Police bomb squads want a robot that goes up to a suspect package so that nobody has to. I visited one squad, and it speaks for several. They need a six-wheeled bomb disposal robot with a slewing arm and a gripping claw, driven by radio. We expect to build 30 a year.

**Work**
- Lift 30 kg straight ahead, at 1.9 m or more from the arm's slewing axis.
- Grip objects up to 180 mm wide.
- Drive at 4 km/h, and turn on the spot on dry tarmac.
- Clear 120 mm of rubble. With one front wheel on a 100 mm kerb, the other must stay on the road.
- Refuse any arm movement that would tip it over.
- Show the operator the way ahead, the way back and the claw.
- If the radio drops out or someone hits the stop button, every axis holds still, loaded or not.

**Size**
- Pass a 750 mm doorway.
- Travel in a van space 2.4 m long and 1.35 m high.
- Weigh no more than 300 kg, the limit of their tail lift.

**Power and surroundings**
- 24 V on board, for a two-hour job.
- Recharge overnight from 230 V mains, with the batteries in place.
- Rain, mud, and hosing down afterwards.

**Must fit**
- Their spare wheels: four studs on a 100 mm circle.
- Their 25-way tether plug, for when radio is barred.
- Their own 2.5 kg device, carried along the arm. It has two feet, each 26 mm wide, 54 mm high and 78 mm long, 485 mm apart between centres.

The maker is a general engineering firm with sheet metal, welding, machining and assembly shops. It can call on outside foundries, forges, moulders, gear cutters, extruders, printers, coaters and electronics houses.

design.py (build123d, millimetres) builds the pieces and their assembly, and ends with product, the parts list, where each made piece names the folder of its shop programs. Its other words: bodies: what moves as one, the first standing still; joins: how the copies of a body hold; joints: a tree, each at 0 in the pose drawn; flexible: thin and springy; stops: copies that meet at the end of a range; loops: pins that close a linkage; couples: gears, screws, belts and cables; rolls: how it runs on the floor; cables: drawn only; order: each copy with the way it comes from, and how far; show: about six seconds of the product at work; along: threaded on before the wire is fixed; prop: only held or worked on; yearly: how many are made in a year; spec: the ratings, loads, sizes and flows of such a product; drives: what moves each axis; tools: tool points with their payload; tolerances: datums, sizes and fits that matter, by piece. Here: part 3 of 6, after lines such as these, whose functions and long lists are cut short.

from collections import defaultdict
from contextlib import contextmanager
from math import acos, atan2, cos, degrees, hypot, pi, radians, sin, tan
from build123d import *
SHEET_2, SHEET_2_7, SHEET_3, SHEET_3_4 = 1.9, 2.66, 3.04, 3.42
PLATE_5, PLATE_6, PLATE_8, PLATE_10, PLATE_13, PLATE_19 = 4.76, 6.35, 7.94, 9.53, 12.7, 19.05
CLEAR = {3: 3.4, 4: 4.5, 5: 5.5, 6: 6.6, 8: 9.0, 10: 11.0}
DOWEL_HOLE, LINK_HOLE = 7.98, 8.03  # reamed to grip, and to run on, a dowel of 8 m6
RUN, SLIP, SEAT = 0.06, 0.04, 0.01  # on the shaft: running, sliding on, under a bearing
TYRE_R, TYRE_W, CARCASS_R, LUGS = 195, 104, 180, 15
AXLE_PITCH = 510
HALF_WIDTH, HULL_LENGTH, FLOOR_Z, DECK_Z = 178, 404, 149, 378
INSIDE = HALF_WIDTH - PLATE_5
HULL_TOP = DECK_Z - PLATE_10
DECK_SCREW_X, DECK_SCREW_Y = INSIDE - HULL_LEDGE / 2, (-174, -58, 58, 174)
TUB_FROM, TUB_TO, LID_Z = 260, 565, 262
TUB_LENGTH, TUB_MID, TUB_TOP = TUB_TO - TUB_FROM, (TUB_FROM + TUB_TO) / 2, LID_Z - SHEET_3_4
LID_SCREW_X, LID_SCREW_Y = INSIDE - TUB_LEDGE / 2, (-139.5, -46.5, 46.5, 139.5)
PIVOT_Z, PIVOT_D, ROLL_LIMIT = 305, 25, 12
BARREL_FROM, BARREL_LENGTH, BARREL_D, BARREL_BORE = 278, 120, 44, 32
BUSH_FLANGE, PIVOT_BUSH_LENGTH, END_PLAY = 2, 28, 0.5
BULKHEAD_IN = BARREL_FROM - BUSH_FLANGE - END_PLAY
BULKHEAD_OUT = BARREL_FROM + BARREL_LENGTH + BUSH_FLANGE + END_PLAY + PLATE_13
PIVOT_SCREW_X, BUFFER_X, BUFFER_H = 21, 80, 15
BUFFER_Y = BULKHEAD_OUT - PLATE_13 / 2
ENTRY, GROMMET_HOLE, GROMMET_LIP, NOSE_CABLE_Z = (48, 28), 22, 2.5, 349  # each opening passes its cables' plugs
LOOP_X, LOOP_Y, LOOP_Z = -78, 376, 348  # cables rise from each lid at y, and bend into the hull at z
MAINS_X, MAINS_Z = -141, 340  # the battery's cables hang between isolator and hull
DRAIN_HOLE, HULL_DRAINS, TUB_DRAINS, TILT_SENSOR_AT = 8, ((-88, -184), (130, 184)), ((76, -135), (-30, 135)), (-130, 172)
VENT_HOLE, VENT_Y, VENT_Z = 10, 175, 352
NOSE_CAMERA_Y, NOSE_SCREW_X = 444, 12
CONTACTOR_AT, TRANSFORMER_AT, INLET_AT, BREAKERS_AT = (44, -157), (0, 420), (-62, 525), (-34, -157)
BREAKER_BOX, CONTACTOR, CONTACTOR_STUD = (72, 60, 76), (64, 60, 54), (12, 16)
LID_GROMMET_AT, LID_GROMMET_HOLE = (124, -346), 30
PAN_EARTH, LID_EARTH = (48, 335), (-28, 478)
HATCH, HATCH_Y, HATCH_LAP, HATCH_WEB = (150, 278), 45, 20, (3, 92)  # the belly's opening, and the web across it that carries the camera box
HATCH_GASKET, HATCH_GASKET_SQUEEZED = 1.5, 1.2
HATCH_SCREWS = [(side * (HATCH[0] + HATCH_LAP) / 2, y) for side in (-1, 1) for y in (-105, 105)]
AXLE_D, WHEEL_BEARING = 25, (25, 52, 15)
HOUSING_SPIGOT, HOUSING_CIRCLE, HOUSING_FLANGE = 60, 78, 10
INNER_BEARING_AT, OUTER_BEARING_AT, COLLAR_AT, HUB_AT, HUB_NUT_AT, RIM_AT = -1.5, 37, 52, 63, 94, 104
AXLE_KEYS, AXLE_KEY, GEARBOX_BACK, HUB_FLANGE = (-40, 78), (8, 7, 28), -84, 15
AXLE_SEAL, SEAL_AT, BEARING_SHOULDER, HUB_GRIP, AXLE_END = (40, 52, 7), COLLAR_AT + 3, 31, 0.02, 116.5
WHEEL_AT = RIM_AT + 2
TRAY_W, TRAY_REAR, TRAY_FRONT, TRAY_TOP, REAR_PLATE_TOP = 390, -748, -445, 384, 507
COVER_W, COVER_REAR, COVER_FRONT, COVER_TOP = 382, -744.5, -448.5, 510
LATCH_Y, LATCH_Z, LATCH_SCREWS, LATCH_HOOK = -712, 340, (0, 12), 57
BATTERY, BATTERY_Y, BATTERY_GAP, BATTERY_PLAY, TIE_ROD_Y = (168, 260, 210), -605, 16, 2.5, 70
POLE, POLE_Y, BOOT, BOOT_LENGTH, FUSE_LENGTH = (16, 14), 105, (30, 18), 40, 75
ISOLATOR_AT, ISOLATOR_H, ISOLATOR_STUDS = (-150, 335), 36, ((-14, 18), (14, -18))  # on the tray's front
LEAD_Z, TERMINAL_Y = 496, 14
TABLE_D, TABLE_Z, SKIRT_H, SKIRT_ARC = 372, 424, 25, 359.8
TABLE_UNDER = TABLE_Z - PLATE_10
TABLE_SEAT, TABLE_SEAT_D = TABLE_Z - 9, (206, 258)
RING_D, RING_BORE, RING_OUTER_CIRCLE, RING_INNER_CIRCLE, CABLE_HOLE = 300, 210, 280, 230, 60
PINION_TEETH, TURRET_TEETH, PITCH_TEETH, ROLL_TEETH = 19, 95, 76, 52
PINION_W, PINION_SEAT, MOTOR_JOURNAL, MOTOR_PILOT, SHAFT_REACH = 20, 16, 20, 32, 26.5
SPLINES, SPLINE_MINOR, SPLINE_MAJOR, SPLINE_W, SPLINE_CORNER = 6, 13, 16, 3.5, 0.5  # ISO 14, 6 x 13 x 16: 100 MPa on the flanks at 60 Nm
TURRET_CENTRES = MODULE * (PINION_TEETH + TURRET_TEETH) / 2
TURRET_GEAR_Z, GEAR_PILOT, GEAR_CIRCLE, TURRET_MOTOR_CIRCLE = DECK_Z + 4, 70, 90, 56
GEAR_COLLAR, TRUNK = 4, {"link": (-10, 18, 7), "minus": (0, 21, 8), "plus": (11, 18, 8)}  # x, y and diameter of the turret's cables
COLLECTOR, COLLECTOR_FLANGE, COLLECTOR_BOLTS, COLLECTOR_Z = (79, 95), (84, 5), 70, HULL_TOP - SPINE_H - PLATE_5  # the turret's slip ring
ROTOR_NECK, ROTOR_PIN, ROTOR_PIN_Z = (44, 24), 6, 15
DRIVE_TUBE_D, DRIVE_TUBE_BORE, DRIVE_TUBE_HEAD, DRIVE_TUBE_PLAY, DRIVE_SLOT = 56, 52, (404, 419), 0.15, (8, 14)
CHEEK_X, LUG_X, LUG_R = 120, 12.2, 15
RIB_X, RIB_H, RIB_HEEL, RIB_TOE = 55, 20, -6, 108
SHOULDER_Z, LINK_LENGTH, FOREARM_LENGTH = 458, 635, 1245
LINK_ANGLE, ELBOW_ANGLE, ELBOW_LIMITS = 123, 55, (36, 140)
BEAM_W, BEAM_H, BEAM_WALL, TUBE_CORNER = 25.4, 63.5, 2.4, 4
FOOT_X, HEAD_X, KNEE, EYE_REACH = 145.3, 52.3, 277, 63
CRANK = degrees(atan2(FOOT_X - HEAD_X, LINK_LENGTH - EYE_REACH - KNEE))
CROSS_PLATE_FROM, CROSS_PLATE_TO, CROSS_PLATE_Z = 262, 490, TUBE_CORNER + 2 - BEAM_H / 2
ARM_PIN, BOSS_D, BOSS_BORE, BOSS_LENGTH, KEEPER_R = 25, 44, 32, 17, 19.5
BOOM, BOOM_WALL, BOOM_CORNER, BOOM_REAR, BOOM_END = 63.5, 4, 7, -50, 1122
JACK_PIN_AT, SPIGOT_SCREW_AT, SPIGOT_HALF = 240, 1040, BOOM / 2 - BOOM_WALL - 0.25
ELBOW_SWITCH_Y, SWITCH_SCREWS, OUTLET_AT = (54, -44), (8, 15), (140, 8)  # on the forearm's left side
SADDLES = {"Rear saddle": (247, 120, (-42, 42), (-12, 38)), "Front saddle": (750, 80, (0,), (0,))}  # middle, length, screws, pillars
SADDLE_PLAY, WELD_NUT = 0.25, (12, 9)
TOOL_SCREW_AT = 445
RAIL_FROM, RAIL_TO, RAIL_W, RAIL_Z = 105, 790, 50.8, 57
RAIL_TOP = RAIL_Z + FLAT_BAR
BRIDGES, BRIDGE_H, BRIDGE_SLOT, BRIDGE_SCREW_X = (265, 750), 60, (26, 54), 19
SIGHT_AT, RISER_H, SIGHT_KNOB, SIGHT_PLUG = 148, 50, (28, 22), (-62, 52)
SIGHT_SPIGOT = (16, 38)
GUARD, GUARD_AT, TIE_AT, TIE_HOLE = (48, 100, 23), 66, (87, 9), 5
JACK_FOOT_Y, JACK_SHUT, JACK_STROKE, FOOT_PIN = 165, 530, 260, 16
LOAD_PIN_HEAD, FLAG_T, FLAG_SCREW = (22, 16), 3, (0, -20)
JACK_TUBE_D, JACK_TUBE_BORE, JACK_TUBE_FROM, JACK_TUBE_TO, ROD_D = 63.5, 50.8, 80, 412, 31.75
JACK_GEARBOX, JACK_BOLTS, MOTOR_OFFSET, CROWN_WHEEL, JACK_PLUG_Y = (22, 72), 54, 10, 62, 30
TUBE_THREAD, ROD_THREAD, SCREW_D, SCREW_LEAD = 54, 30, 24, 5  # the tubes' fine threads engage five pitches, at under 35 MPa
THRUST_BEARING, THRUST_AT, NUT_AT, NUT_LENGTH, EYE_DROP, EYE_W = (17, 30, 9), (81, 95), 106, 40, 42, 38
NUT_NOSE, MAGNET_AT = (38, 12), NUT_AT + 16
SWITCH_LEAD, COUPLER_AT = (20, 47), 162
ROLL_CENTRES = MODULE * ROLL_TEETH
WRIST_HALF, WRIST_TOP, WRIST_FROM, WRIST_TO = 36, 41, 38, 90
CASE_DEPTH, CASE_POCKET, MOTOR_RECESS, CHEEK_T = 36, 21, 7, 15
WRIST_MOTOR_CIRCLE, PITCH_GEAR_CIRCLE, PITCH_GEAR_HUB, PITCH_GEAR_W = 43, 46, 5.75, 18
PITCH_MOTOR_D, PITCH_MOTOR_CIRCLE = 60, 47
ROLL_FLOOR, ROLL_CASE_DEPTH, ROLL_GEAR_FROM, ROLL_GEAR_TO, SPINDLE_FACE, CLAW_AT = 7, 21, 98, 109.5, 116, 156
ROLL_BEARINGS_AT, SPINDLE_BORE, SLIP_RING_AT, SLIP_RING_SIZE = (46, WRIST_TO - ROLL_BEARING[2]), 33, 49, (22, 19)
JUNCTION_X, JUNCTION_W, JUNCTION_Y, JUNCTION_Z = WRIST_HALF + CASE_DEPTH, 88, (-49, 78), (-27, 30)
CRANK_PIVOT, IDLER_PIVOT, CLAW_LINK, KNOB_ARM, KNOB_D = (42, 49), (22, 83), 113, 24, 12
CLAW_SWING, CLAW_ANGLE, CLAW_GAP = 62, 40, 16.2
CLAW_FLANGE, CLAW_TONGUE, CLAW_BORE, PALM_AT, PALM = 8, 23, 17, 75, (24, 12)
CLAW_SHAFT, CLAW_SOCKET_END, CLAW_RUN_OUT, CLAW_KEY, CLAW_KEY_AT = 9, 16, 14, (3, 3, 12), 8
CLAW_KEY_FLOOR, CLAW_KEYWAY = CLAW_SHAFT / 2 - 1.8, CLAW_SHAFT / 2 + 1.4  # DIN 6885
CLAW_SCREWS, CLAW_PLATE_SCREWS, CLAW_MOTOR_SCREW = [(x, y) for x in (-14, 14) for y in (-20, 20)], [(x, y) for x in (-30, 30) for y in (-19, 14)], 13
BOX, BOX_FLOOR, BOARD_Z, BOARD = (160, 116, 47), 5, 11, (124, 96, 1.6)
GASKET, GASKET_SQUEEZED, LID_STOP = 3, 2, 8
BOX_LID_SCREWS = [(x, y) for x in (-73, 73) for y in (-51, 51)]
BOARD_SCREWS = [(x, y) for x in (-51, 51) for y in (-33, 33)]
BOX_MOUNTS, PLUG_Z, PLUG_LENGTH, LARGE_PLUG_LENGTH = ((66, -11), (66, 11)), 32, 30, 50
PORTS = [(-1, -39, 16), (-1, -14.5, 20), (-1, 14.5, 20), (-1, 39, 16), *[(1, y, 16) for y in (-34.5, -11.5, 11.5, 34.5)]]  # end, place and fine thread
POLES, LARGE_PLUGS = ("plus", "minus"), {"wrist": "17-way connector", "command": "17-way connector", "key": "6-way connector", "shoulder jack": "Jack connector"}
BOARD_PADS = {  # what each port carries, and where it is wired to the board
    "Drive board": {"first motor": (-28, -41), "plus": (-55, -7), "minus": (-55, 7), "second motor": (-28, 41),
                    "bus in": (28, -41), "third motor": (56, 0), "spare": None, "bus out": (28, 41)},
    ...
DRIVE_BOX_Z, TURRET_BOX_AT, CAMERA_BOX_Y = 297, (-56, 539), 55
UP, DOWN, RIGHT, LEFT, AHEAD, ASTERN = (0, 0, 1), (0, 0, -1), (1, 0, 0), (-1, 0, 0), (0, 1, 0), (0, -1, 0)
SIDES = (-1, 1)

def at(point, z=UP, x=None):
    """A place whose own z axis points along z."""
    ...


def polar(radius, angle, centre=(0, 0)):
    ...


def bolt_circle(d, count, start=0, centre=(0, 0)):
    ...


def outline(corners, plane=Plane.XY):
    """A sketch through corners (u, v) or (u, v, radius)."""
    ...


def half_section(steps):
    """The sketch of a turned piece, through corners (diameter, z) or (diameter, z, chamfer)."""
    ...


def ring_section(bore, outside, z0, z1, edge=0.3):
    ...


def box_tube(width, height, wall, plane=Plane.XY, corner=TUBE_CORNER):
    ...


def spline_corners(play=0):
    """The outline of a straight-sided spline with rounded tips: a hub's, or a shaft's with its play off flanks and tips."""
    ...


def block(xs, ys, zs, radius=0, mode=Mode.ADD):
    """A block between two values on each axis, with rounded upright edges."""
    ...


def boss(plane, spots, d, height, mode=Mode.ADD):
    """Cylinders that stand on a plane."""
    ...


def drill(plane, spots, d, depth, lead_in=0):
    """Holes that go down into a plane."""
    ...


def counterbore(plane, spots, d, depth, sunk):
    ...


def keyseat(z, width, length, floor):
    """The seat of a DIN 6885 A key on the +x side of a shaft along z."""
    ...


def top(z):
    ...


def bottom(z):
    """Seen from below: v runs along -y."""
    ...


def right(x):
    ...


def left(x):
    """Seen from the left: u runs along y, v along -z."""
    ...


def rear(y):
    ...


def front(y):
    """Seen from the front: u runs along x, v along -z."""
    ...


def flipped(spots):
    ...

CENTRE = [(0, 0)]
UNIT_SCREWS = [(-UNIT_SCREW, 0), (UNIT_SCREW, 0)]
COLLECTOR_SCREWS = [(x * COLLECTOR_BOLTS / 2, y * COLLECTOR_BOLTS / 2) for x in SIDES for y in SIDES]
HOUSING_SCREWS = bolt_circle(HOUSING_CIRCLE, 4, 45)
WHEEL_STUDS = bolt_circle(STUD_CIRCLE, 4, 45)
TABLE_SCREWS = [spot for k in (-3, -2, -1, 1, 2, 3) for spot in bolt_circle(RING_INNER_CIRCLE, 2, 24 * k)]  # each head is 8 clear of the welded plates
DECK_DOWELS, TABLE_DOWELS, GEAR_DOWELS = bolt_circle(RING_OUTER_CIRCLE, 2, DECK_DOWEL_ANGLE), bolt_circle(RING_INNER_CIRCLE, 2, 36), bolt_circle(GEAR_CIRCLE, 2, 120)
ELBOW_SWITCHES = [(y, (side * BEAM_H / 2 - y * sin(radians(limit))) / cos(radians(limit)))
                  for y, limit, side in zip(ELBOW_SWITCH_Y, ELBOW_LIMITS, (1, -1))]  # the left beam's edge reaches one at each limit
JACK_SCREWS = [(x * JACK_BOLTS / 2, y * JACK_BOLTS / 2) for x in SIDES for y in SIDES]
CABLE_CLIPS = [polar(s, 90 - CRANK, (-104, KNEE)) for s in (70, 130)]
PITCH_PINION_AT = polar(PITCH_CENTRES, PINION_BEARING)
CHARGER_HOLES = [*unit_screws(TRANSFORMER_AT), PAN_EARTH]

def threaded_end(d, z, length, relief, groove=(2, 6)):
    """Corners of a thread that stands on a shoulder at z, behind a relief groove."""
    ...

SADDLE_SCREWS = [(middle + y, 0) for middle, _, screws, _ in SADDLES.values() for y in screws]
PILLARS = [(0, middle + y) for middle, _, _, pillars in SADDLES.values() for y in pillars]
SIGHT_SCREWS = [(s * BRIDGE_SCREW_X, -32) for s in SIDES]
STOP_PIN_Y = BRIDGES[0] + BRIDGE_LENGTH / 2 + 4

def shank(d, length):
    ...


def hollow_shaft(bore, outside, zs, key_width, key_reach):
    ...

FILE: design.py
def make_jack_gearmotor():
    """Hypoid gearbox about z, alike on both faces; motor, brake and encoder point along -x."""
    half = (JACK_GEARBOX[1] - JACK_GEARBOX[0]) / 2
    with BuildPart() as part:
        block((-36, 36), (-36, JACK_PLUG_Y + 22), (-half, half), 8)  # with its terminal box
        boss(left(-36), [(MOTOR_OFFSET, 0)], 42, 9)
        boss(left(-45), [(MOTOR_OFFSET, 0)], 74, 118)
        boss(left(-163), [(MOTOR_OFFSET, 0)], 66, 22)
        fillet(part.edges().sort_by(Axis.X)[0], 8)
        boss(right(36), [(JACK_PLUG_Y, 0)], 20, 10)  # plug
        for face in (top(half), bottom(-half)):
            drill(face, CENTRE, 40, 3.5)
            drill(face, JACK_SCREWS, 6, 14)
        drill(top(half), CENTRE, 25.1, 2 * half)
        drill(top(8.1), CENTRE, CROWN_WHEEL + 0.2, 16.2)
    return part.part


def make_jack_output():
    with BuildPart() as part:
        add(hollow_shaft(14, 25, (-21.5, 21.5), 5, 9.3))
        revolve(ring_section(24, CROWN_WHEEL, -8, 8), Axis.Z)
    return part.part


def make_lead_screw():
    """Rolled Tr24 x 5, drawn plain, with its end machined to order."""
    shoulder, end = THRUST_AT[1] + THRUST_BEARING[2], NUT_AT + JACK_STROKE + NUT_LENGTH
    with BuildPart() as part:
        revolve(half_section([(0, 28), (14 - SLIP, 28, 0.6), (14 - SLIP, 71), (THRUST_BEARING[0], 71, 0.6),
                              (THRUST_BEARING[0], shoulder), (SCREW_D, shoulder), (SCREW_D, end, 2), (0, end)]), Axis.Z)
        keyseat(sum(JACK_GEARBOX) / 2, 5, 25, 4)
    return part.part


def make_lead_nut():
    with BuildPart() as part:
        revolve(ring_section(SCREW_D + 0.1, JACK_TUBE_BORE - 0.3, 0, NUT_LENGTH - NUT_NOSE[1], 1), Axis.Z)
        boss(bottom(NUT_LENGTH), CENTRE, *NUT_NOSE)
        drill(top(NUT_LENGTH), CENTRE, ROD_THREAD, NUT_NOSE[1])
    return part.part


RING_RACE = (RING_OUTER_CIRCLE + RING_INNER_CIRCLE) / 2
RING_H = TABLE_SEAT - DECK_Z


def make_slewing_outer():
    with BuildPart() as part:
        revolve(ring_section(RING_RACE + 0.1, RING_D, 0, RING_H - 4, 1), Axis.Z)
        counterbore(top(RING_H - 4), bolt_circle(RING_OUTER_CIRCLE, 12), 8, RING_H, 8)
        drill(top(12), DECK_DOWELS, DOWEL_HOLE, 12)
    return part.part


def make_slewing_inner():
    with BuildPart() as part:
        revolve(ring_section(RING_BORE, RING_RACE, 4, RING_H, 1), Axis.Z)
        drill(top(RING_H), TABLE_SCREWS, 8, 18)
        drill(top(RING_H), TABLE_DOWELS, LINK_HOLE, 12)
    return part.part


def motor_face(circle, thread, pilot):
    """The mounting face z = 0 of a gearmotor: pilot, shaft bore and four threads."""
    boss(top(0), CENTRE, MOTOR_PILOT - SLIP, pilot)
    drill(top(pilot), CENTRE, MOTOR_JOURNAL + 0.1, pilot + 20)
    drill(top(0), bolt_circle(circle, 4, 45), thread, 2 * thread + 1)


def make_turret_gearmotor():
    with BuildPart() as part:
        block((-34, 34), (-42, 42), (-78, 0), 8)
        boss(front(42), [(0, 46)], 62, 118)
        motor_face(TURRET_MOTOR_CIRCLE, 6, 8)
    return part.part


def make_turret_switch():
    with BuildPart() as part:
        block((-30, 30), (-30, 30), (-70, 0), 6)
        motor_face(TURRET_MOTOR_CIRCLE, 6, 8)
    return part.part


def planetary_gearmotor(d, circle, thread):
    """Planetary gearbox, flat motor, brake and encoder."""
    with BuildPart() as part:
        revolve(half_section([(0, -116), (d - 6, -116, 2), (d - 6, -100), (d, -100, 1), (d, -67), (d - 2, -66), (d, -65), (d, 0, 0.5), (0, 0)]), Axis.Z)
        motor_face(circle, thread, 3)
    return part.part


def make_wrist_gearmotor():
    return planetary_gearmotor(52, WRIST_MOTOR_CIRCLE, 4)


def make_pitch_gearmotor():
    return planetary_gearmotor(PITCH_MOTOR_D, PITCH_MOTOR_CIRCLE, 5)

def make_motor_shaft():
    """The pinion's splined seat runs from z = 0 up."""
    end = PINION_SEAT - 0.5
    with BuildPart() as part:
        revolve(half_section([(0, -26), (MOTOR_JOURNAL, -26), (MOTOR_JOURNAL, 0), (SPLINE_MINOR - 0.02, 0), (SPLINE_MINOR - 0.02, end, 0.5), (0, end)]), Axis.Z)
        extrude(outline(spline_corners(SLIP)), end - 0.5)
        drill(top(end), CENTRE, 5, 12.5)
    return part.part


def make_slip_ring_stator():
    d, length = SLIP_RING_SIZE
    with BuildPart() as part:
        revolve(half_section([(0, 0), (d, 0, 0.5), (d, length), (8, length), (8, length - 3), (12, length - 3), (12, 3), (0, 3)]), Axis.Z)
    return part.part


def make_slip_ring_rotor():
    with BuildPart() as part:
        boss(top(3.1), CENTRE, 7.9, SLIP_RING_SIZE[1])
        boss(top(3.1), CENTRE, 11.9, SLIP_RING_SIZE[1] - 6.2)
    return part.part


def make_collector_stator():
    """Hangs from its flange at z = 0; its leads leave at the side."""
    (d, length), (flange, thickness) = COLLECTOR, COLLECTOR_FLANGE
    with BuildPart() as part:
        block((-flange / 2, flange / 2), (-flange / 2, flange / 2), (-thickness, 0), 6)
        boss(bottom(0), CENTRE, d, length)
        drill(top(0), CENTRE, ROTOR_NECK[0] + 0.1, length - thickness)
        drill(top(-thickness), CENTRE, ROTOR_NECK[0] + 8.1, length - 2 * thickness)
        drill(top(0), COLLECTOR_SCREWS, CLEAR[5], thickness)
    return part.part


def make_collector_rotor():
    (d, height), wall = ROTOR_NECK, COLLECTOR_FLANGE[1] + 0.1
    with BuildPart() as part:
        revolve(half_section([(0, wall - COLLECTOR[1]), (d + 8, wall - COLLECTOR[1]), (d + 8, -wall), (d, -wall), (d, height, 1), (0, height)]), Axis.Z)
        boss(right(0), [(0, ROTOR_PIN_Z)], ROTOR_PIN, DRIVE_TUBE_D / 2 + 3)
    return part.part


def make_claw_gearmotor():
    with BuildPart() as part:
        revolve(half_section([(0, -68), (32, -68, 1), (32, 0), (CLAW_BORE - 0.1, 0), (CLAW_BORE - 0.1, 1.5),
                              (CLAW_SHAFT + 0.1, 1.5), (CLAW_SHAFT + 0.1, -10), (0, -10)]), Axis.Z)
        drill(top(0), [(s * CLAW_MOTOR_SCREW, 0) for s in SIDES], 3, 7)
        block((-4, 4), (-3, 3), (-73, -68))  # plug
    return part.part


def make_claw_shaft():
    with BuildPart() as part:
        boss(top(-9.9), CENTRE, CLAW_SHAFT - 0.02, 25)
        keyseat(CLAW_KEY_AT, CLAW_KEY[0], CLAW_KEY[2], CLAW_KEY_FLOOR)
    return part.part


def cased_unit(xs, ys, height, corner=4):
    """The case of a small unit that two M5 screws hold from below."""
    block(xs, ys, (0, height), corner)
    drill(bottom(0), UNIT_SCREWS, 5, 12)


def make_battery():
    x, y, z = BATTERY[0] / 2, BATTERY[1] / 2, BATTERY[2]
    with BuildPart() as part:
        block((-x, x), (-y, y), (0, z), 6)
        boss(top(z), [(0, s * POLE_Y) for s in SIDES], *POLE)
    return part.part


def make_battery_tape():
    """Lines a pocket of the battery frame, and takes up the case's tolerance."""
    with BuildPart() as part:
        extrude(box_tube(BATTERY[0] + 2 * BATTERY_PLAY, BATTERY[1] + 2 * BATTERY_PLAY, 3.2, corner=5), 6)
    return part.part


def make_terminal_cover(length):
    """Stands on the battery round a pole and its lug, and reaches along x; the long one holds the fuse of its battery's plus pole."""
    half = BOOT[0] / 2
    with BuildPart() as part:
        block((-half, length - half), (-half, half), (0, BOOT[1]), 5)
        drill(bottom(0), CENTRE, *POLE)
    return part.part


def make_tilt_sensor():
    with BuildPart() as part:
        cased_unit((-30, 30), (-17, 17), 20)
    return part.part


def make_load_pin():
    """Of the foot pin's sizes, with its amplifier in its head; its flag is screwed to the lug, and keeps its two axes square to the turntable."""
    length = 2 * (LUG_X + PLATE_8)
    with BuildPart() as part:
        revolve(half_section([(0, 0), (FOOT_PIN - RUN, 0), (FOOT_PIN - RUN, length, 0.5), *threaded_end(10, length, 16, 7.7, (0, 3))]), Axis.Z)
        boss(bottom(0), CENTRE, *LOAD_PIN_HEAD)
        with BuildSketch(bottom(0)):
            SlotCenterPoint((0, FLAG_SCREW[1] / 2), FLAG_SCREW, 13)
        extrude(amount=FLAG_T)
        drill(bottom(-FLAG_T), [FLAG_SCREW], CLEAR[5], FLAG_T)
    return part.part


def make_elbow_switch():
    """Senses steel over its origin."""
    with BuildPart() as part:
        block((-5, 5), (-5, 20), (0, 6), 1)
        counterbore(top(6), [(0, v) for v in SWITCH_SCREWS], 3, 6, 3)
    return part.part


def make_outlet_box():
    with BuildPart() as part:
        block((-30, 30), (-15, 15), (0, 20), 3)
        counterbore(top(20), UNIT_SCREWS, 4, 20, 9)
    return part.part


def make_transformer():
    with BuildPart() as part:
        boss(top(0), CENTRE, 130, 58)
        fillet(part.edges().sort_by(Axis.Z)[-1], 16)
        drill(bottom(0), UNIT_SCREWS, 5, 12)
    return part.part


def make_contactor():
    with BuildPart() as part:
        cased_unit(*[(-size / 2, size / 2) for size in CONTACTOR[:2]], CONTACTOR[2])
        boss(top(CONTACTOR[2]), [(s * TERMINAL_Y, 0) for s in SIDES], *CONTACTOR_STUD)
    return part.part


def make_breaker_box():
    with BuildPart() as part:
        cased_unit(*[(-size / 2, size / 2) for size in BREAKER_BOX[:2]], BREAKER_BOX[2])
    return part.part


def make_receiver():
    with BuildPart() as part:
        cased_unit((-62, 62), (-35, 35), 20)
    return part.part


def make_transmitter():
    with BuildPart() as part:
        cased_unit((-39, 39), (-85, 85), 24)
    return part.part


def make_stop_button():
    with BuildPart() as part:
        cased_unit((-30, 30), (-30, 30), 36)
        revolve(half_section([(0, 36), (20, 36), (20, 44), (40, 44), (40, 54, 4), (0, 54)]), Axis.Z)
    return part.part


def make_isolator():
    """Its key stands on top, and its cables leave through a seal in its face."""
    with BuildPart() as part:
        cased_unit((-32, 32), (-32, 32), ISOLATOR_H)
        boss(rear(-32), [(0, 20)], 24, 5)
        block((-16, 16), (-49, -37), (16, 24), 2)
        with BuildSketch(top(ISOLATOR_H)), Locations((MAINS_X - ISOLATOR_AT[0], ISOLATOR_AT[1] - MAINS_Z)):
            SlotOverall(ENTRY[0] - 4, ENTRY[1] - 4)
        extrude(amount=GROMMET_LIP)
        boss(top(-22), flipped(ISOLATOR_STUDS), 16, 22)  # shrouded terminals
    return part.part


def make_socket():
    with BuildPart() as part:
        cased_unit((-30, 30), (-30, 30), 30)
        boss(top(30), CENTRE, 40, 18)
    return part.part


def make_rear_camera():
    """On its swivel foot, looking back and down."""
    with BuildPart() as part:
        cased_unit((-28, 28), (-22, 22), 14, 8)
        boss(top(14), CENTRE, 22, 24)
        view = Plane(origin=(0, 0, 55), x_dir=RIGHT, z_dir=(0, -cos(radians(33)), -sin(radians(33))))
        with BuildSketch(view):
            RectangleRounded(56, 46, 5)
        extrude(amount=40, both=True)
        drill(view.offset(40), CENTRE, 32, 5)
    return part.part


def make_sight_camera():
    """Looks along y, and stands on its spigot."""
    with BuildPart() as part:
        block((-32, 32), (-25, 38), (0, 100), 6)
        fillet(part.edges().group_by(Axis.Z)[-1], 4)
        boss(front(-19), [(s * 32, -z) for s in SIDES for z in (5, 52)], 7, 51)  # ribs
        boss(front(38), [(0, -56)], 42, 60)
        drill(front(98), [(0, -56)], 36, 8)
        boss(front(SIGHT_PLUG[0]), [(0, -SIGHT_PLUG[1])], 14, -25 - SIGHT_PLUG[0])
        boss(top(-SIGHT_SPIGOT[1]), [(0, SIGHT_KNOB[0])], SIGHT_SPIGOT[0] - RUN, SIGHT_SPIGOT[1])
    return part.part


def make_star_knob():
    """Its origin is its stud's tip."""
    with BuildPart() as part:
        revolve(half_section([(0, 0), (10, 0, 0.6), (10, 20), (18, 20), (20, 37), (50, 37, 2), (50, 52, 3), (0, 52)]), Axis.Z)
        drill(top(52), bolt_circle(56, 7), 15, 15)
    return part.part


def make_cable_tie():
    """Its barbed foot snaps into a hole; a cable of 5 runs through it along x, and its tail stands up along y."""
    with BuildPart() as part:
        revolve(half_section([(0, -6), (TIE_HOLE - 1.5, -6), (TIE_HOLE + 0.4, -SHEET_2_7), (TIE_HOLE, -SHEET_2_7), (TIE_HOLE, 0), (0, 0)]), Axis.Z)
        block((-4, 4), (-4, 6), (0, 1.5))
        boss(right(-2), [(0, 4.5)], 7.4, 4)
        block((-2, 2), (0, 48), (1.5, 2.7))
        drill(right(4), [(0, 4.5)], 5, 8)
    return part.part


def make_cable_coupler():
    with BuildPart() as part:
        revolve(half_section([(4, -16), (7, -16), (9, -6), (10, -6), (10, 6), (9, 6), (7, 16), (4, 16)]), Axis.Z)
    return part.part


def make_claw_camera():
    """Looks along x."""
    with BuildPart() as part:
        cased_unit((-50, 32), (-28, 28), 66)
        boss(right(32), [(0, 42)], 40, 12)
    return part.part


def make_nose_camera():
    """Hangs from z = 0, and looks along y."""
    with BuildPart() as part:
        block((-20, 20), (-14, 8), (-30, 0), 2)
        boss(front(8), [(0, 16)], 20, 6)
        drill(top(0), [(s * NOSE_SCREW_X, 0) for s in SIDES], 4, 9)
    return part.part


def make_lamp():
    with BuildPart() as part:
        revolve(half_section([*shank(16, 8), (16, 0), (30, 0), (44, 12), (44, 26, 1), (38, 26), (38, 24), (0, 24)]), Axis.Z)
    return part.part


def antenna(rod):
    with BuildPart() as part:
        revolve(half_section([*shank(8, 12), (8, 0), (14, 0), (14, 16, 1), *rod]), Axis.Z)
    return part.part


def make_short_antenna():
    return antenna([(11, 16), (11, 45), (9, 55), (9, 152, 1.5), (0, 152)])


def make_whip_antenna():
    return antenna([(10, 16), (10, 70), (8, 80), (8, 250), (4, 256), (4, 270), (0, 270)])


def make_latch():
    """An over-centre latch, shut: y runs up, and its hook reaches in through the cover."""
    reach = TRAY_W / 2 - COVER_W / 2 + SHEET_2 + 1
    with BuildPart() as part:
        block((-12, 12), (-5, 41), (0, 3), 2)
        for side in SIDES:
            extrude(outline([(8, 3), (41, 3), (45, 14, 3), (19, 12, 3)], right(side * 10 - 1)), 2)
        block((-10, 10), (23, 30), (8, 11))
        block((-10, 10), (39, 43), (8, 12))
        extrude(outline([(40, 9), (LATCH_HOOK, 5), (LATCH_HOOK, -reach), (LATCH_HOOK + 3, -reach), (LATCH_HOOK + 3, 7, 2), (40, 12)], Plane.YZ), 7, both=True)
        drill(top(3), [(0, y) for y in LATCH_SCREWS], CLEAR[4], 3)
    return part.part


def make_limit_switch():
    """A magnetic switch on its band."""
    with BuildPart() as part:
        boss(top(-5), CENTRE, JACK_TUBE_D + 1.6, 10)
        block((-5, 5), (JACK_TUBE_D / 2, JACK_TUBE_D / 2 + 9), (-14, 14), 1)
        drill(top(5), CENTRE, JACK_TUBE_D, 10)
    return part.part


def make_accessory():
    half, crown = BRIDGE_SLOT[0] / 2, BRIDGE_SLOT[1]
    with BuildPart() as part:
        block((-half, half), (226, 304), (0, crown))
        boss(front(304), [(0, -42)], 32, 70)
        extrude(outline([(374, 28), (400, 0), (630, 0), (630, 68, 6), (455, 72, 12), (405, 48), (374, 52)], Plane.YZ), 17, both=True)
        boss(front(630), [(0, 11 - crown)], 22, 448)
        boss(front(630), [(0, -14)], 25, 440)
        block((-half, half), (711, 789), (0, crown))
    return part.part


# ---------------------------------------------------------------- Where each copy goes, in the order of assembly

PLACES, BODIES, JOINS, ORDER = defaultdict(list), defaultdict(list), [], [[]]
JOINTS, LOOPS, COUPLES, DRIVES, STOPS = [], [], [], [], []


def heading(place, way=UP):
    return (place * Pos(way)).position - place.position


def put(copies, way, travel, path=None, **more):
    ORDER[-1].append({"put": copies, "path": path, **more} if path else {"put": copies, "from": Vector(way), "travel": travel})


def new_copy(piece, body, place):
    PLACES[piece].append(place)
    BODIES[body].append(f"{piece}-{len(PLACES[piece])}")
    return BODIES[body][-1]


def fit(piece, body, place, way=UP, travel=80, path=None, **joins):
    """One copy, which comes from way as seen from its own place; joins name what it is welded, pressed or glued to."""
    name = new_copy(piece, body, place)
    put([name], heading(place, way), travel, path)
    for kind, others in joins.items():
        JOINS.extend([name, other, kind] for other in ([others] if isinstance(others, str) else others))
    return name


def fit_unit(parts, way=UP, travel=120, path=None):
    """The fixed and the moving part of a bought unit, which go in together."""
    names = [new_copy(*part) for part in parts]
    put(names, heading(parts[0][2], way), travel, path)
    return names


def fasten(piece, body, face, spots, travel=40):
    """Like fasteners on one face."""
    names = [new_copy(piece, body, face * Pos(*spot)) for spot in spots]
    put(names, heading(face), travel)
    return names


def fit_bearing(size, place, inner, outer, way=UP, travel=120):
    return fit_unit([(f"Bearing {size} inner", inner, place), (f"Bearing {size} outer", outer, place)], way, travel)


@contextmanager
def built_aside(name, way=UP, travel=300, path=None, **more):
    ORDER.append([])
    yield
    steps = ORDER.pop()
    ORDER[-1].append({"group": name, "steps": steps})
    put(["@" + name], way, travel, path, **more)


def joint(name, on, moves, place, axis=UP, kind="hinge", **more):
    JOINTS.append({"name": name, "type": kind, "on": on, "moves": moves, "at": place.position, "axis": heading(place, axis), **more})


OVER = Rot(180, 0, 0)


def fit_control_box(name, board, body, place, wall, path, **more):
    """Its two mounting screws are set in thread sealant."""
    with built_aside(name, path=path, **more):
        case = fit("Control box", body, place)
        fit("Gap pad", body, place * Pos(0, 0, BOX_FLOOR), glue=case)
        fit(board, body, place * Pos(0, 0, BOARD_Z))
        fasten("Cap screw M3x8", body, place * Pos(0, 0, BOARD_Z + BOARD[2]), BOARD_SCREWS)
        for (end, y, d), (port, pad) in zip(PORTS, BOARD_PADS[board].items()):
            piece = {20: "Power connector", 16: "Arm power connector"}[d] if port in POLES else LARGE_PLUGS.get(port, "Connector") if pad else "Port plug"
            fit(piece, body, place * at((end * BOX[0] / 2, y, PLUG_Z), (end, 0, 0)), travel=40)
        fit("Box gasket", body, place * Pos(0, 0, BOX[2] - GASKET_SQUEEZED))
        fit("Box lid", body, place * Pos(0, 0, BOX[2]))
        fasten("Button screw M4x10", body, place * Pos(0, 0, BOX[2] + SHEET_3), BOX_LID_SCREWS)
    fasten("Button screw M5x16" if wall > 6 else "Button screw M5x10", body, place * at((0, 0, -wall), DOWN), flipped(BOX_MOUNTS), 20)


def fit_cased(piece, body, place, wall, travel=120, path=None):
    name = fit(piece, body, place, travel=travel, path=path)
    fasten("Button screw M5x12", body, place * at((0, 0, -wall), DOWN), UNIT_SCREWS)
    return name


def fit_earth_stud(body, place, wall):
    """On a spot that is masked from the paint."""
    fit("Button screw M5x12", body, place * at((0, 0, -wall), DOWN))
    for piece, z in (("Toothed washer M5", 0), ("Earth lug", 0.6), ("Locknut M5", 1.4)):
        fit(piece, body, place * Pos(0, 0, z))


def fit_gear(piece, rotor, seat):
    name = fit(piece, rotor, seat)
    fit("Large washer M5", rotor, seat * Pos(0, 0, PINION_SEAT))
    fit("Button screw M5x10", rotor, seat * Pos(0, 0, PINION_SEAT + 1.2))
    return name


def fit_geared_motor(case, shaft, gear, body, rotor, face, seat, way, travel=150):
    """A motor with its splined pinion, whose seat turns on its own hinge."""
    with built_aside(rotor, heading(face, way), travel):
        unit = fit_unit([(case, body, face), (shaft, rotor, seat)])
        if gear:
            unit = [*unit, fit_gear(gear, rotor, seat)]
    joint(rotor, body, rotor, seat)
    return unit


WHEELS, AXLES = {}, {}


def fit_wheel_drive(axle, body, side, y, motor_way):
    wheel = f"{axle} {'left' if side < 0 else 'right'} wheel"
    wall = at((side * HALF_WIDTH, y, TYRE_R), (side, 0, 0), motor_way)
    along = lambda z: wall * Pos(0, 0, z)
    motor = fit_unit([("Wheel gearmotor", body, wall), ("Wheel gearmotor output", wheel, wall)], path=[(-side * 24, 0, 0), (0, 0, 260)])
    with built_aside(f"{wheel} cartridge", heading(wall), 120):
        shaft = fit("Axle", wheel, wall)
        outboard = fit_bearing(6205, along(OUTER_BEARING_AT), wheel, body, DOWN, 150)
        for piece, owner in (("Inner spacer", wheel), ("Outer spacer", body)):
            fit(piece, owner, along(INNER_BEARING_AT + WHEEL_BEARING[2]), DOWN, 150)
        inboard = fit_bearing(6205, along(INNER_BEARING_AT), wheel, body, DOWN, 150)
        housing = fit("Bearing housing", body, wall, travel=140)
        JOINS.extend([ring, seat, "press"] for rings in (inboard, outboard) for ring, seat in zip(rings, (shaft, housing)))
        fit("Axle seal", body, along(SEAL_AT), press=housing)
        for z in AXLE_KEYS:
            fit("Key 8x7x28", wheel, wall * Pos(AXLE_D / 2 - 4, 0, z), RIGHT, 30)
    fasten("Cap screw M8x30", body, along(HOUSING_FLANGE), HOUSING_SCREWS, 60)
    fit("Large washer M10", wheel, along(GEARBOX_BACK) * OVER, travel=20)
    fit("Cap screw M10x20", wheel, along(GEARBOX_BACK - 2.5) * OVER, travel=30)
    WHEELS[wheel], AXLES[wheel] = wall, shaft
    joint(wheel, body, wheel, Pos(along(WHEEL_AT).position), LEFT)
    # 0.955 Nm x 75 x 0.9, against 61 Nm for a turn on the spot on a dry road; the peak is at the board's limit of 29 A
    DRIVES.append({"joint": wheel, "by": motor, "rated": 64, "peak": 80, "speed": 360, "brake": True})


def fit_wheel(wheel, wall):
    along = lambda z: wall * Pos(0, 0, z)
    hub = fit("Hub", wheel, wall, press=AXLES[wheel])
    fit("Heavy washer M16", wheel, along(HUB_NUT_AT))
    fit("Low locknut M16", wheel, along(HUB_NUT_AT + 6))
    fit("Hub cap", wheel, along(RIM_AT + 12), press=hub)
    fasten("Stud M10x30", wheel, along(RIM_AT - HUB_FLANGE + 30), WHEEL_STUDS)
    _, tyre = fit_unit([("Rim", wheel, along(WHEEL_AT)), ("Tyre", wheel, at(along(WHEEL_AT).position, RIGHT, DOWN))], travel=150)
    fasten("Locknut M10", wheel, along(RIM_AT + 3), WHEEL_STUDS)
    return [wheel, tyre]


def fit_drains(body, floor, spots):
    fasten("Drain valve", body, floor * OVER, flipped(spots), 20)


# All welds are MIG fillets, TIG in aluminium. Screws and studs without a locknut are set in medium threadlocker.
# Deck and subframe lids carry load, so they lie metal to metal, bedded all round in non-setting flange sealant.
# The hull's weldment
ENDS = {"front": Rot(0, 0, 0), "rear": Rot(0, 0, 180)}
hull_pan = fit("Hull pan", "hull", Pos(0, 0, FLOOR_Z))
for x, y in HATCH_SCREWS:
    fit("Clinch nut M6", "hull", Pos(x, HATCH_Y + y, FLOOR_Z + SHEET_2_7), press=hull_pan)
for side in SIDES:
    hull_side = fit("Hull side", "hull", at((side * (INSIDE + PLATE_5 / 2) - PLATE_5 / 2, 0, TYRE_R), RIGHT), (0, 0, side), weld=hull_pan)
    fit("Hull ledge", "hull", Pos(side * DECK_SCREW_X, 0, HULL_TOP), weld=hull_side)
backbone = fit("Backbone", "hull", Pos(0, 0, HULL_TOP), weld=hull_pan)
fit("Slip ring plate", "hull", Pos(0, 0, COLLECTOR_Z), DOWN, 200, weld=backbone)
STOP_BULKHEADS = {}
for end, turn in ENDS.items():
    fit("Inner bulkhead", "hull", turn * at((0, BULKHEAD_IN - PLATE_13, PIVOT_Z), AHEAD, LEFT), ASTERN, 120, weld=backbone)
    STOP_BULKHEADS[end] = fit("Stop bulkhead", "hull", turn * at((0, BULKHEAD_OUT - PLATE_13, PIVOT_Z), AHEAD, LEFT), ASTERN, 120, weld=backbone)

# What the hull holds
for piece, x, sign, z in (("Front cable entry", LOOP_X, 1, LOOP_Z), ("Rear cable entry", LOOP_X, -1, LOOP_Z), ("Mains entry", MAINS_X, -1, MAINS_Z)):
    fit(piece, "hull", at((x, sign * HULL_LENGTH / 2, z), (0, sign, 0)), travel=30)
fit("Small grommet", "hull", at((0, HULL_LENGTH / 2, NOSE_CABLE_Z), AHEAD), travel=30, press=hull_pan)
fit_drains("hull", Pos(0, 0, FLOOR_Z), HULL_DRAINS)
for side in SIDES:
    fasten("Vent plug", "hull", at((side * HALF_WIDTH, 0, VENT_Z), (side, 0, 0)), [(s * VENT_Y, 0) for s in SIDES], 20)
HULL_FLOOR, HATCH_Z = FLOOR_Z + SHEET_2_7, FLOOR_Z - HATCH_GASKET_SQUEEZED
fit_cased("Tilt sensor", "hull", Pos(*TILT_SENSOR_AT, HULL_FLOOR), SHEET_2_7, path=[(20, -20, 20), (0, 0, 260)])
DRIVE_BOXES = {side: at((side * INSIDE, 0, DRIVE_BOX_Z), (-side, 0, 0), AHEAD) for side in SIDES}
CAMERA_BOX = at((0, CAMERA_BOX_Y, HULL_FLOOR), UP, AHEAD)
for side in SIDES:
    fit_wheel_drive("middle", "hull", side, 0, ASTERN)
for piece, (x, y) in (("Breaker box", BREAKERS_AT), ("Contactor", CONTACTOR_AT)):
    fit_cased(piece, "hull", Pos(x, y, HULL_FLOOR), SHEET_2_7, path=[(0, 120, 0), (-x, 0, 0), (0, 0, -120)])
fit_unit([("Turret slip ring stator", "hull", Pos(0, 0, COLLECTOR_Z)), ("Turret slip ring rotor", "turret", Pos(0, 0, COLLECTOR_Z))], DOWN, 220)
fasten("Cap screw M5x12", "hull", at((0, 0, COLLECTOR_Z - COLLECTOR_FLANGE[1]), DOWN), COLLECTOR_SCREWS, 180)
fit_control_box("camera box", "Camera board", "hull", CAMERA_BOX, SHEET_2_7, [(0, *polar(-180, 25)), (0, 0, -80)],
                turn={"at": (0, HATCH_Y + HATCH_WEB[0], HULL_FLOOR), "axis": RIGHT, "angle": 25})
with built_aside("belly hatch", DOWN, 80):
    hatch = fit("Belly hatch", "hull", Pos(0, HATCH_Y, HATCH_Z - PLATE_5))
    fit("Hatch gasket", "hull", Pos(0, HATCH_Y, HATCH_Z), glue=hatch)
fasten("Button screw M6x12", "hull", at((0, HATCH_Y, HATCH_Z - PLATE_5), DOWN), HATCH_SCREWS)
for side, name in zip(SIDES, ("left drive box", "right drive box")):
    fit_control_box(name, "Drive board", "hull", DRIVE_BOXES[side], PLATE_5, [(-side * 24, 0, 0), (0, 0, 160)])
fit("Nose camera", "hull", Pos(0, NOSE_CAMERA_Y, HULL_TOP - SHEET_3_4), AHEAD)
fasten("Button screw M4x10", "hull", Pos(0, NOSE_CAMERA_Y, HULL_TOP), [(s * NOSE_SCREW_X, 0) for s in SIDES])

# The two subframes, which the ground rolls between their buffers
for end, turn in ENDS.items():
    body, sign = f"{end} subframe", round(heading(turn, AHEAD).Y)
    with built_aside(body, DOWN, 200):
        pan = fit("Tub pan", body, turn * Pos(0, TUB_MID, FLOOR_Z))
        for side in SIDES:
            wall = fit("Tub side", body, turn * at((side * (INSIDE + PLATE_5 / 2) - PLATE_5 / 2, AXLE_PITCH, TYRE_R), RIGHT), (0, 0, side), weld=pan)
            fit("Tub ledge", body, turn * Pos(side * LID_SCREW_X, TUB_MID, TUB_TOP), weld=wall)
        fit_drains(body, turn * Pos(0, TUB_MID, FLOOR_Z), TUB_DRAINS)
        for side in SIDES:
            fit_wheel_drive(end, body, side, sign * AXLE_PITCH, (0, -sign, 0))
        floor = turn * Pos(0, 0, FLOOR_Z + SHEET_2_7)
        if end == "front":
            fit_cased("Transformer", body, floor * Pos(*TRANSFORMER_AT), SHEET_2_7)
            fit_earth_stud(body, floor * Pos(*PAN_EARTH), SHEET_2_7)
        else:
            fasten("Blind grommet", body, turn * Pos(0, 0, FLOOR_Z) * OVER, flipped(CHARGER_HOLES), 20)
        with built_aside(f"{end} lid", UP, 100):
            lid = fit(f"{end.capitalize()} lid", body, turn * Pos(0, TUB_MID, TUB_TOP))
            keel = fit("Keel", body, turn * at((-PLATE_10 / 2, TUB_MID, TUB_TOP), RIGHT), ASTERN, weld=lid)
            barrel = fit("Barrel", body, turn * at((0, BARREL_FROM, PIVOT_Z), AHEAD), ASTERN, weld=keel)
            for y, way in ((BARREL_FROM, ASTERN), (BARREL_FROM + BARREL_LENGTH, AHEAD)):
                fit("Pivot bush", body, turn * at((0, y, PIVOT_Z), way), press=barrel)
            if end == "front":
                fit_cased("Charging inlet", body, Pos(*INLET_AT, LID_Z), SHEET_3_4)
                fit_earth_stud(body, at((*LID_EARTH, TUB_TOP), DOWN), SHEET_3_4)
            else:
                fit("Lid grommet", body, Pos(*LID_GROMMET_AT, LID_Z), travel=30, press=lid)
            fit(f"{end.capitalize()} lid entry", body, Pos(LOOP_X, sign * LOOP_Y, LID_Z), travel=30)
            buffers = fasten("Buffer", body, Pos(0, sign * BUFFER_Y, LID_Z), [(s * BUFFER_X, 0) for s in SIDES])
            fasten("Locknut M6", body, at((0, sign * BUFFER_Y, TUB_TOP), DOWN), [(s * BUFFER_X, 0) for s in SIDES])
        free_holes = LID_SCREW_Y if end == "front" else LID_SCREW_Y[:2]
        fasten("Button screw M6x12", body, turn * Pos(0, TUB_MID, LID_Z), [(s * LID_SCREW_X, y) for s in SIDES for y in free_holes])
    pin_head = turn * at((0, BULKHEAD_OUT, PIVOT_Z), AHEAD)
    fit("Pivot pin", "hull", pin_head, travel=180)
    fasten("Cap screw M6x16", "hull", pin_head * Pos(0, 0, 6), [(s * PIVOT_SCREW_X, 0) for s in SIDES])
    joint(f"{end} roll", "hull", body, Pos(0, sign * (BARREL_FROM + BARREL_LENGTH / 2), PIVOT_Z), AHEAD, range=[-ROLL_LIMIT, ROLL_LIMIT], holds_by="load")
    STOPS += [{"joint": f"{end} roll", "at": -s * ROLL_LIMIT, "between": [buffer, STOP_BULKHEADS[end]]} for s, buffer in zip(SIDES, buffers)]

# Deck, slewing ring and turret drive
with built_aside("deck", UP, 150):
    deck = fit("Deck", "hull", Pos(0, 0, HULL_TOP))
    for side in SIDES:
        fit("Deck lug", "hull", at((side * (HALF_WIDTH - 10) - PLATE_10 / 2, -114, DECK_Z), RIGHT), AHEAD, weld=deck)
    TURRET_UNITS = {}
    for piece, rotor, turn in (("Turret gearmotor", "turret pinion", ENDS["front"]), ("Turret switch", "switch pinion", ENDS["rear"])):
        seat = Pos((turn * Pos(TURRET_CENTRES, 0, TURRET_GEAR_Z)).position)
        TURRET_UNITS[rotor] = fit_geared_motor(piece, f"{piece} shaft", "Pinion", "hull", rotor, turn * Pos(TURRET_CENTRES, 0, HULL_TOP), seat, DOWN)
        fasten("Sunk screw M6x20", "hull", turn * Pos(TURRET_CENTRES, 0, DECK_Z), bolt_circle(TURRET_MOTOR_CIRCLE, 4, 45), 60)
    with built_aside("slewing ring", UP, 120):
        outer_ring, _ = fit_unit([("Slewing ring outer", "hull", Pos(0, 0, DECK_Z)), ("Slewing ring inner", "turret", Pos(0, 0, DECK_Z))])
        for spot in DECK_DOWELS:
            fit("Dowel 8x20", "hull", Pos(*spot, HULL_TOP + 1), DOWN, press=outer_ring)
    fasten("Cap screw M8x35", "hull", Pos(0, 0, TABLE_SEAT - 12), bolt_circle(RING_OUTER_CIRCLE, 12), 60)
fasten("Button screw M8x20", "hull", Pos(0, 0, DECK_Z), [(s * DECK_SCREW_X, y) for s in SIDES for y in DECK_SCREW_Y])
ROLLING = [fit_wheel(wheel, wall) for wheel, wall in WHEELS.items()]


def fit_bosses(piece, body, frame, face, walls):
    """Two welded bosses in line, each with its bush."""
    places = [frame * at((side * (face - BUSH_FLANGE - END_PLAY), 0, 0), (side, 0, 0)) for side in SIDES]
    bosses = [fit(piece, body, place, weld=wall) for place, wall in zip(places, walls)]
    for place, seat in zip(places, bosses):
        fit("Arm bush", body, place, press=seat)


# Turret
SHOULDER = Pos(0, 0, SHOULDER_Z)
ARM_BOX = at((CHEEK_X, *TURRET_BOX_AT), LEFT, AHEAD)
with built_aside("turntable", UP, 100):
    table = fit("Turntable", "turret", Pos(0, 0, TABLE_UNDER))
    fit("Skirt", "turret", Pos(0, 0, TABLE_Z - SKIRT_H) * Rot(0, 0, 90), DOWN, weld=table)
    for turn in ENDS.values():
        for x in (-LUG_X - PLATE_8, LUG_X):
            fit("Jack lug", "turret", turn * at((x, -JACK_FOOT_Y, SHOULDER_Z), RIGHT), AHEAD, weld=table)
    for side in SIDES:
        fit("Table rib", "turret", at((side * RIB_X - PLATE_8 / 2, -JACK_FOOT_Y, TABLE_Z), RIGHT), AHEAD, weld=table)
    cheeks = [fit(piece, "turret", at((x, 0, SHOULDER_Z), RIGHT), AHEAD, weld=table)
              for piece, x in (("Left cheek", -CHEEK_X - PLATE_8), ("Right cheek", CHEEK_X))]
    fit_bosses("Pivot boss", "turret", SHOULDER, FOOT_X - BEAM_W / 2, cheeks)
    for spot in GEAR_DOWELS + TABLE_DOWELS:  # with those in the deck they hold the mesh to 0.15, of the 0.55 that its backlash allows
        fit("Dowel 8x20", "turret", Pos(*spot, TABLE_Z) * OVER, press=table)
    turret_gear = fit("Turret gear", "turret", Pos(0, 0, TURRET_GEAR_Z), DOWN)
    fasten("Cap screw M8x20", "turret", Pos(0, 0, TABLE_Z), bolt_circle(GEAR_CIRCLE, 6, 30))
    fit("Drive tube", "turret", Pos(0, 0, 0), travel=140, glue=turret_gear)  # retaining compound
    fit("Turret grommet", "turret", Pos(0, 0, TABLE_Z + GEAR_COLLAR), press=turret_gear)
fasten("Cap screw M8x20", "turret", Pos(0, 0, TABLE_Z), TABLE_SCREWS)
fit_control_box("arm box", "Arm board", "turret", ARM_BOX, PLATE_8, [(0, 0, 160)])
joint("turret", "hull", "turret", Pos(0, 0, DECK_Z + RING_H / 2), range=[-360, 360])
# 0.318 Nm x 240 x 0.5, then 5 x 0.95; it starts and stops over 1 s, and its torque limiter slips at the peak
DRIVES.append({"joint": "turret", "by": TURRET_UNITS["turret pinion"][:2], "rated": 180, "peak": 280, "speed": 15, "brake": True})
COUPLES += [{"follows": rotor, "drive": "turret", "ratio": -TURRET_TEETH / PINION_TEETH, "between": [unit[2], turret_gear]}
            for rotor, unit in TURRET_UNITS.items()]

# Upper link
LINK = SHOULDER * Rot(LINK_ANGLE, 0, 0)
ELBOW = LINK * Pos(0, LINK_LENGTH, 0)
FOREARM = ELBOW * Rot(ELBOW_ANGLE - 180, 0, 0)
WRIST = FOREARM * Pos(0, FOREARM_LENGTH, 0)

def fit_arm_pin(piece, frame, half_width, keeper_way):
    head = frame * at((-half_width, 0, 0), RIGHT, keeper_way)
    fit(piece, "upper link", head, DOWN, 2 * half_width + 60)
    fit("Cap screw M5x16", "upper link", head * at((KEEPER_R, 0, -6), DOWN))
    fit("Washer M16", "upper link", head * Pos(0, 0, 2 * half_width))
    fit("Locknut M16", "upper link", head * Pos(0, 0, 2 * half_width + 3))


with built_aside("upper link", UP, 250):
    cross_plate = fit("Cross plate", "upper link", LINK * Pos(0, KNEE, CROSS_PLATE_Z))
    for side in SIDES:
        inward, slant = (-side, 0, 0), Rot(0, 0, side * CRANK)
        upper = fit("Upper beam", "upper link", LINK * Pos(side * FOOT_X, KNEE) * slant * at((0, 0, 0), AHEAD, (side, 0, 0)), RIGHT, weld=cross_plate)
        lower = fit("Lower beam", "upper link", LINK * at((side * FOOT_X, EYE_REACH, 0), AHEAD, (side, 0, 0)), DOWN, weld=upper)
        fit("Beam eye", "upper link", LINK * at((side * FOOT_X, 0, 0), RIGHT, UP), AHEAD, weld=lower)
        fit("Beam eye", "upper link", ELBOW * at((side * HEAD_X, 0, 0), RIGHT, DOWN), AHEAD, weld=upper)
    CLIPS = [LINK * Pos(*spot, CROSS_PLATE_Z + SHEET_3) * Rot(0, 0, -CRANK) for spot in CABLE_CLIPS]
    for clip in CLIPS:
        fit("Clinch nut M4", "upper link", clip * at((0, 0, -SHEET_3), DOWN), press=cross_plate)
        fit("Cable clip", "upper link", clip)
        fit("Button screw M4x8", "upper link", clip * Pos(0, 0, 2))
fit_arm_pin("Shoulder pin", LINK, FOOT_X + BEAM_W / 2, AHEAD)
joint("shoulder", "turret", "upper link", SHOULDER, RIGHT, range=[35 - LINK_ANGLE, 135 - LINK_ANGLE])
# The controller works the elbow angle out from both jacks' absolute encoders and slows them ahead of each limit, where a switch stops both.
# The jacks couple the elbow to the shoulder: it runs from 37 to 104 as drawn, and from 93 to 140 with the shoulder at 35; one range
joint("elbow", "upper link", "forearm", ELBOW, RIGHT, range=[limit - ELBOW_ANGLE for limit in ELBOW_LIMITS])

JACKS = {}


def fit_jack(name, foot_y, foot_pin, pin, pushes, motor_turn, longest, swing):
    """A screw jack from its lugs on the turntable to a pin of the arm.

    The rod's two fine threads carry the screw's torque, and are set in high-strength threadlocker.
    """
    body, screw, rod = f"{name} jack body", f"{name} screw", f"{name} jack rod"
    reach = pin - Vector(0, foot_y, SHOULDER_Z)
    foot = JACKS[name] = at((0, foot_y, SHOULDER_Z), tuple(reach.normalized()))
    along, out = lambda z: foot * Pos(0, 0, z), reach.length - JACK_SHUT
    gearbox, side = along(sum(JACK_GEARBOX) / 2), 1 if foot_y > 0 else -1
    with built_aside(f"{name} jack", path=[(0, foot_y / 5, 25), (0, foot_y, 0)]):
        carrier = fit("Bearing carrier", body, foot)
        for z, way in zip(THRUST_AT, SIDES):
            seat = foot * at((0, 0, z + THRUST_BEARING[2] * (way < 0)), (0, 0, way))
            fit_unit([("Thrust bearing seat", body, seat), ("Thrust bearing washer", screw, seat * Pos(0, 0, THRUST_BEARING[2] - 3))], travel=40)
        spindle, nut = fit_unit([("Lead screw", screw, foot), ("Lead nut", rod, along(NUT_AT + out))])
        fit("Bearing locknut", screw, along(THRUST_AT[0]) * OVER)
        fit("Key 5x5x25", screw, gearbox * Pos(4, 0, 0), RIGHT, 20)
        motor = [new_copy("Jack gearmotor", body, gearbox * motor_turn), new_copy("Jack gearmotor output", screw, gearbox)]
        put(motor, heading(foot, DOWN), 80)
        fasten("Cap screw M6x20", body, along(JACK_TUBE_FROM), JACK_SCREWS)
        base = fit("Jack foot", body, foot, DOWN)
        fit("Foot bush", body, foot * at((END_PLAY - LUG_X, 0, 0), RIGHT), press=base)
        fasten("Cap screw M6x16", body, along(LUG_R + 1) * OVER, JACK_SCREWS)
        fit("Jack rod", rod, along(NUT_AT + out + NUT_LENGTH), travel=300)
        tube = fit("Jack tube", body, along(JACK_TUBE_FROM), travel=520)
        for z in (0, longest - JACK_SHUT):
            fit("Limit switch", body, along(MAGNET_AT + z) * motor_turn, tuple(heading(motor_turn)), 480, clamp=tube)
        fit("Cable coupler", body, foot * Pos(SWITCH_LEAD[0], side * SWITCH_LEAD[1], COUPLER_AT), (0, side, 0), 30)
        cap = fit("Jack cap", body, along(JACK_TUBE_TO), travel=200)
        fit("Rod wiper", body, along(JACK_TUBE_TO + 2), travel=200, press=cap)
        eye = fit("Rod eye", rod, along(reach.length))
        fit("Eye bush", rod, foot * at((-EYE_W / 2, 0, reach.length), RIGHT), press=eye)
    head = at((side * (LUG_X + PLATE_8), foot_y, SHOULDER_Z), (-side, 0, 0))
    fit(foot_pin, "turret", head, DOWN, 70)
    if foot_pin == "Load pin":
        fasten("Button screw M5x10", "turret", head * at((0, 0, -FLAG_T), DOWN), [FLAG_SCREW], 30)
    fit("Washer M10", "turret", head * Pos(0, 0, 2 * (LUG_X + PLATE_8)), travel=30)
    fit("Locknut M10", "turret", head * Pos(0, 0, 2 * (LUG_X + PLATE_8) + 2), travel=30)
    joint(f"{name} jack foot", "turret", body, foot, RIGHT, range=swing)
    joint(f"{name} jack", body, rod, along(JACK_TUBE_TO), kind="slide", range=[round(1.5 - out), round(longest - reach.length - 0.5)])
    joint(screw, body, screw, gearbox)
    LOOPS.append({"between": [rod, pushes], "at": pin, "axis": RIGHT})
    COUPLES.append({"follows": screw, "drive": f"{name} jack", "ratio": -360 / SCREW_LEAD, "between": [spindle, nut], "unit": True})
    # 0.955 Nm x 25 x 0.88 on a lead of 5 at an efficiency of 0.4; 120 rpm at the screw; the peak is at the board's limit of 22 A
    DRIVES.append({"joint": f"{name} jack", "by": motor, "rated": 10500, "peak": 14400, "speed": 10, "brake": True})


SHOULDER_JACK_OUT = hypot(*polar(LINK_LENGTH, 35, (JACK_FOOT_Y, 0)))
fit_jack("shoulder", -JACK_FOOT_Y, "Foot pin", ELBOW.position, "upper link", OVER, SHOULDER_JACK_OUT, [-83, 16])
fit_jack("elbow", JACK_FOOT_Y, "Load pin", (FOREARM * Pos(0, JACK_PIN_AT)).position, "forearm", Rot(0, 0, 0), JACK_SHUT + JACK_STROKE, [-100, 17])

# Forearm
with built_aside("forearm", heading(JACKS["shoulder"]), 120):
    boom = fit("Forearm", "forearm", FOREARM)
    guard = fit("Cable guard", "forearm", FOREARM * Pos(0, GUARD_AT, BOOM / 2 + GUARD[2]), weld=boom)
    for side in SIDES:
        for y, z in SADDLE_SCREWS:
            fit("Weld nut", "forearm", FOREARM * at((side * BOOM / 2, y, z), (side, 0, 0)), weld=boom)
        fit("Eye spacer", "forearm", FOREARM * at((side * (BOOM / 2 - BOOM_WALL), JACK_PIN_AT, 0), (-side, 0, 0)),
            path=[(-side * 15, 0, 0), (0, 0, -70)], weld=boom)
    tool_point = FOREARM * at((0, TOOL_SCREW_AT, -BOOM / 2), DOWN)
    fit("Weld nut", "forearm", tool_point, weld=boom)
    fit_bosses("Elbow boss", "forearm", FOREARM, HEAD_X - BEAM_W / 2, (boom, boom))
    fit("Bright screw M6x10", "forearm", tool_point, travel=30)
    for y, z in ELBOW_SWITCHES:
        flank = FOREARM * at((-BOOM / 2, y, z), LEFT, ASTERN)
        fit("Elbow switch", "forearm", flank)
        fasten("Cap screw M3x8", "forearm", flank * Pos(0, 0, 3), [(0, v) for v in SWITCH_SCREWS])
    TIE = FOREARM * at((GUARD[0] / 2, TIE_AT[0], BOOM / 2 + TIE_AT[1]), RIGHT)
    fit("Cable tie", "forearm", TIE, travel=30, snap=guard)
    OUTLET = FOREARM * at((-BOOM / 2, *OUTLET_AT), LEFT, ASTERN)
    fit("Outlet box", "forearm", OUTLET)
    fasten("Cap screw M4x16", "forearm", OUTLET * Pos(0, 0, 11), UNIT_SCREWS)
fit_arm_pin("Elbow pin", ELBOW, HEAD_X + BEAM_W / 2, ASTERN)
fit("Jack pin", "forearm", FOREARM * at((0.1 - BOOM / 2, JACK_PIN_AT, 0), RIGHT))
for piece, (middle, _, screws, pillars) in SADDLES.items():
    back = FOREARM * Pos(0, middle, BOOM / 2 + SHEET_3)
    with built_aside(piece.lower(), heading(FOREARM), 100):
        saddle_copy = fit(piece, "forearm", back)
        for y in pillars:
            fit("Pillar", "forearm", back * Pos(0, y), weld=saddle_copy)
    for side in SIDES:
        flank = FOREARM * at((side * (BOOM / 2 + SADDLE_PLAY + SHEET_3), middle, 0), (side, 0, 0))
        fasten("Black screw M6x12", "forearm", flank, [(y, 0) for y in screws])
RAIL = FOREARM * Pos(0, 0, RAIL_TOP)
with built_aside("accessory rail", heading(FOREARM), 80):
    rail = fit("Accessory rail", "forearm", FOREARM * Pos(0, 0, RAIL_Z))
    fit("Dowel 8x20", "forearm", FOREARM * Pos(0, STOP_PIN_Y, RAIL_Z), press=rail)
fasten("Sunk screw M6x20", "forearm", RAIL, PILLARS)
fit("Accessory", "forearm", RAIL, RIGHT)
for y in BRIDGES:
    fit("Accessory bridge", "forearm", RAIL * Pos(0, y))
    fasten("Cap screw M5x50", "forearm", RAIL * Pos(0, y, BRIDGE_H - 19), [(s * BRIDGE_SCREW_X, 0) for s in SIDES], 80)
fit("Camera riser", "forearm", RAIL * Pos(0, SIGHT_AT))
fasten("Cap screw M5x50", "forearm", RAIL * Pos(0, SIGHT_AT, RISER_H - 9), SIGHT_SCREWS, 80)
fit("Sight camera", "forearm", RAIL * Pos(0, SIGHT_AT, RISER_H))
fit("Star knob", "forearm", RAIL * at(((SIGHT_SPIGOT[0] - RUN) / 2, SIGHT_AT + SIGHT_KNOB[0], SIGHT_KNOB[1]), RIGHT))

# Wrist and claw
ROLL = WRIST * at((0, 0, 0), AHEAD)
PITCH_SIDE = WRIST * at((0, 0, 0), RIGHT)
CLAW = WRIST * Pos(0, CLAW_AT)
PITCH_MOTOR = PITCH_SIDE * at((*PITCH_PINION_AT, JUNCTION_X - MOTOR_RECESS), DOWN)
ROLL_MOTOR = ROLL * Pos(-ROLL_CENTRES, 0, WRIST_TO - MOTOR_RECESS)
SHAFT_SEAT = Pos(0, 0, SHAFT_REACH - PINION_W)


def knob_travel(angle):
    return KNOB_ARM * sin(radians(angle - CLAW_SWING / 2))
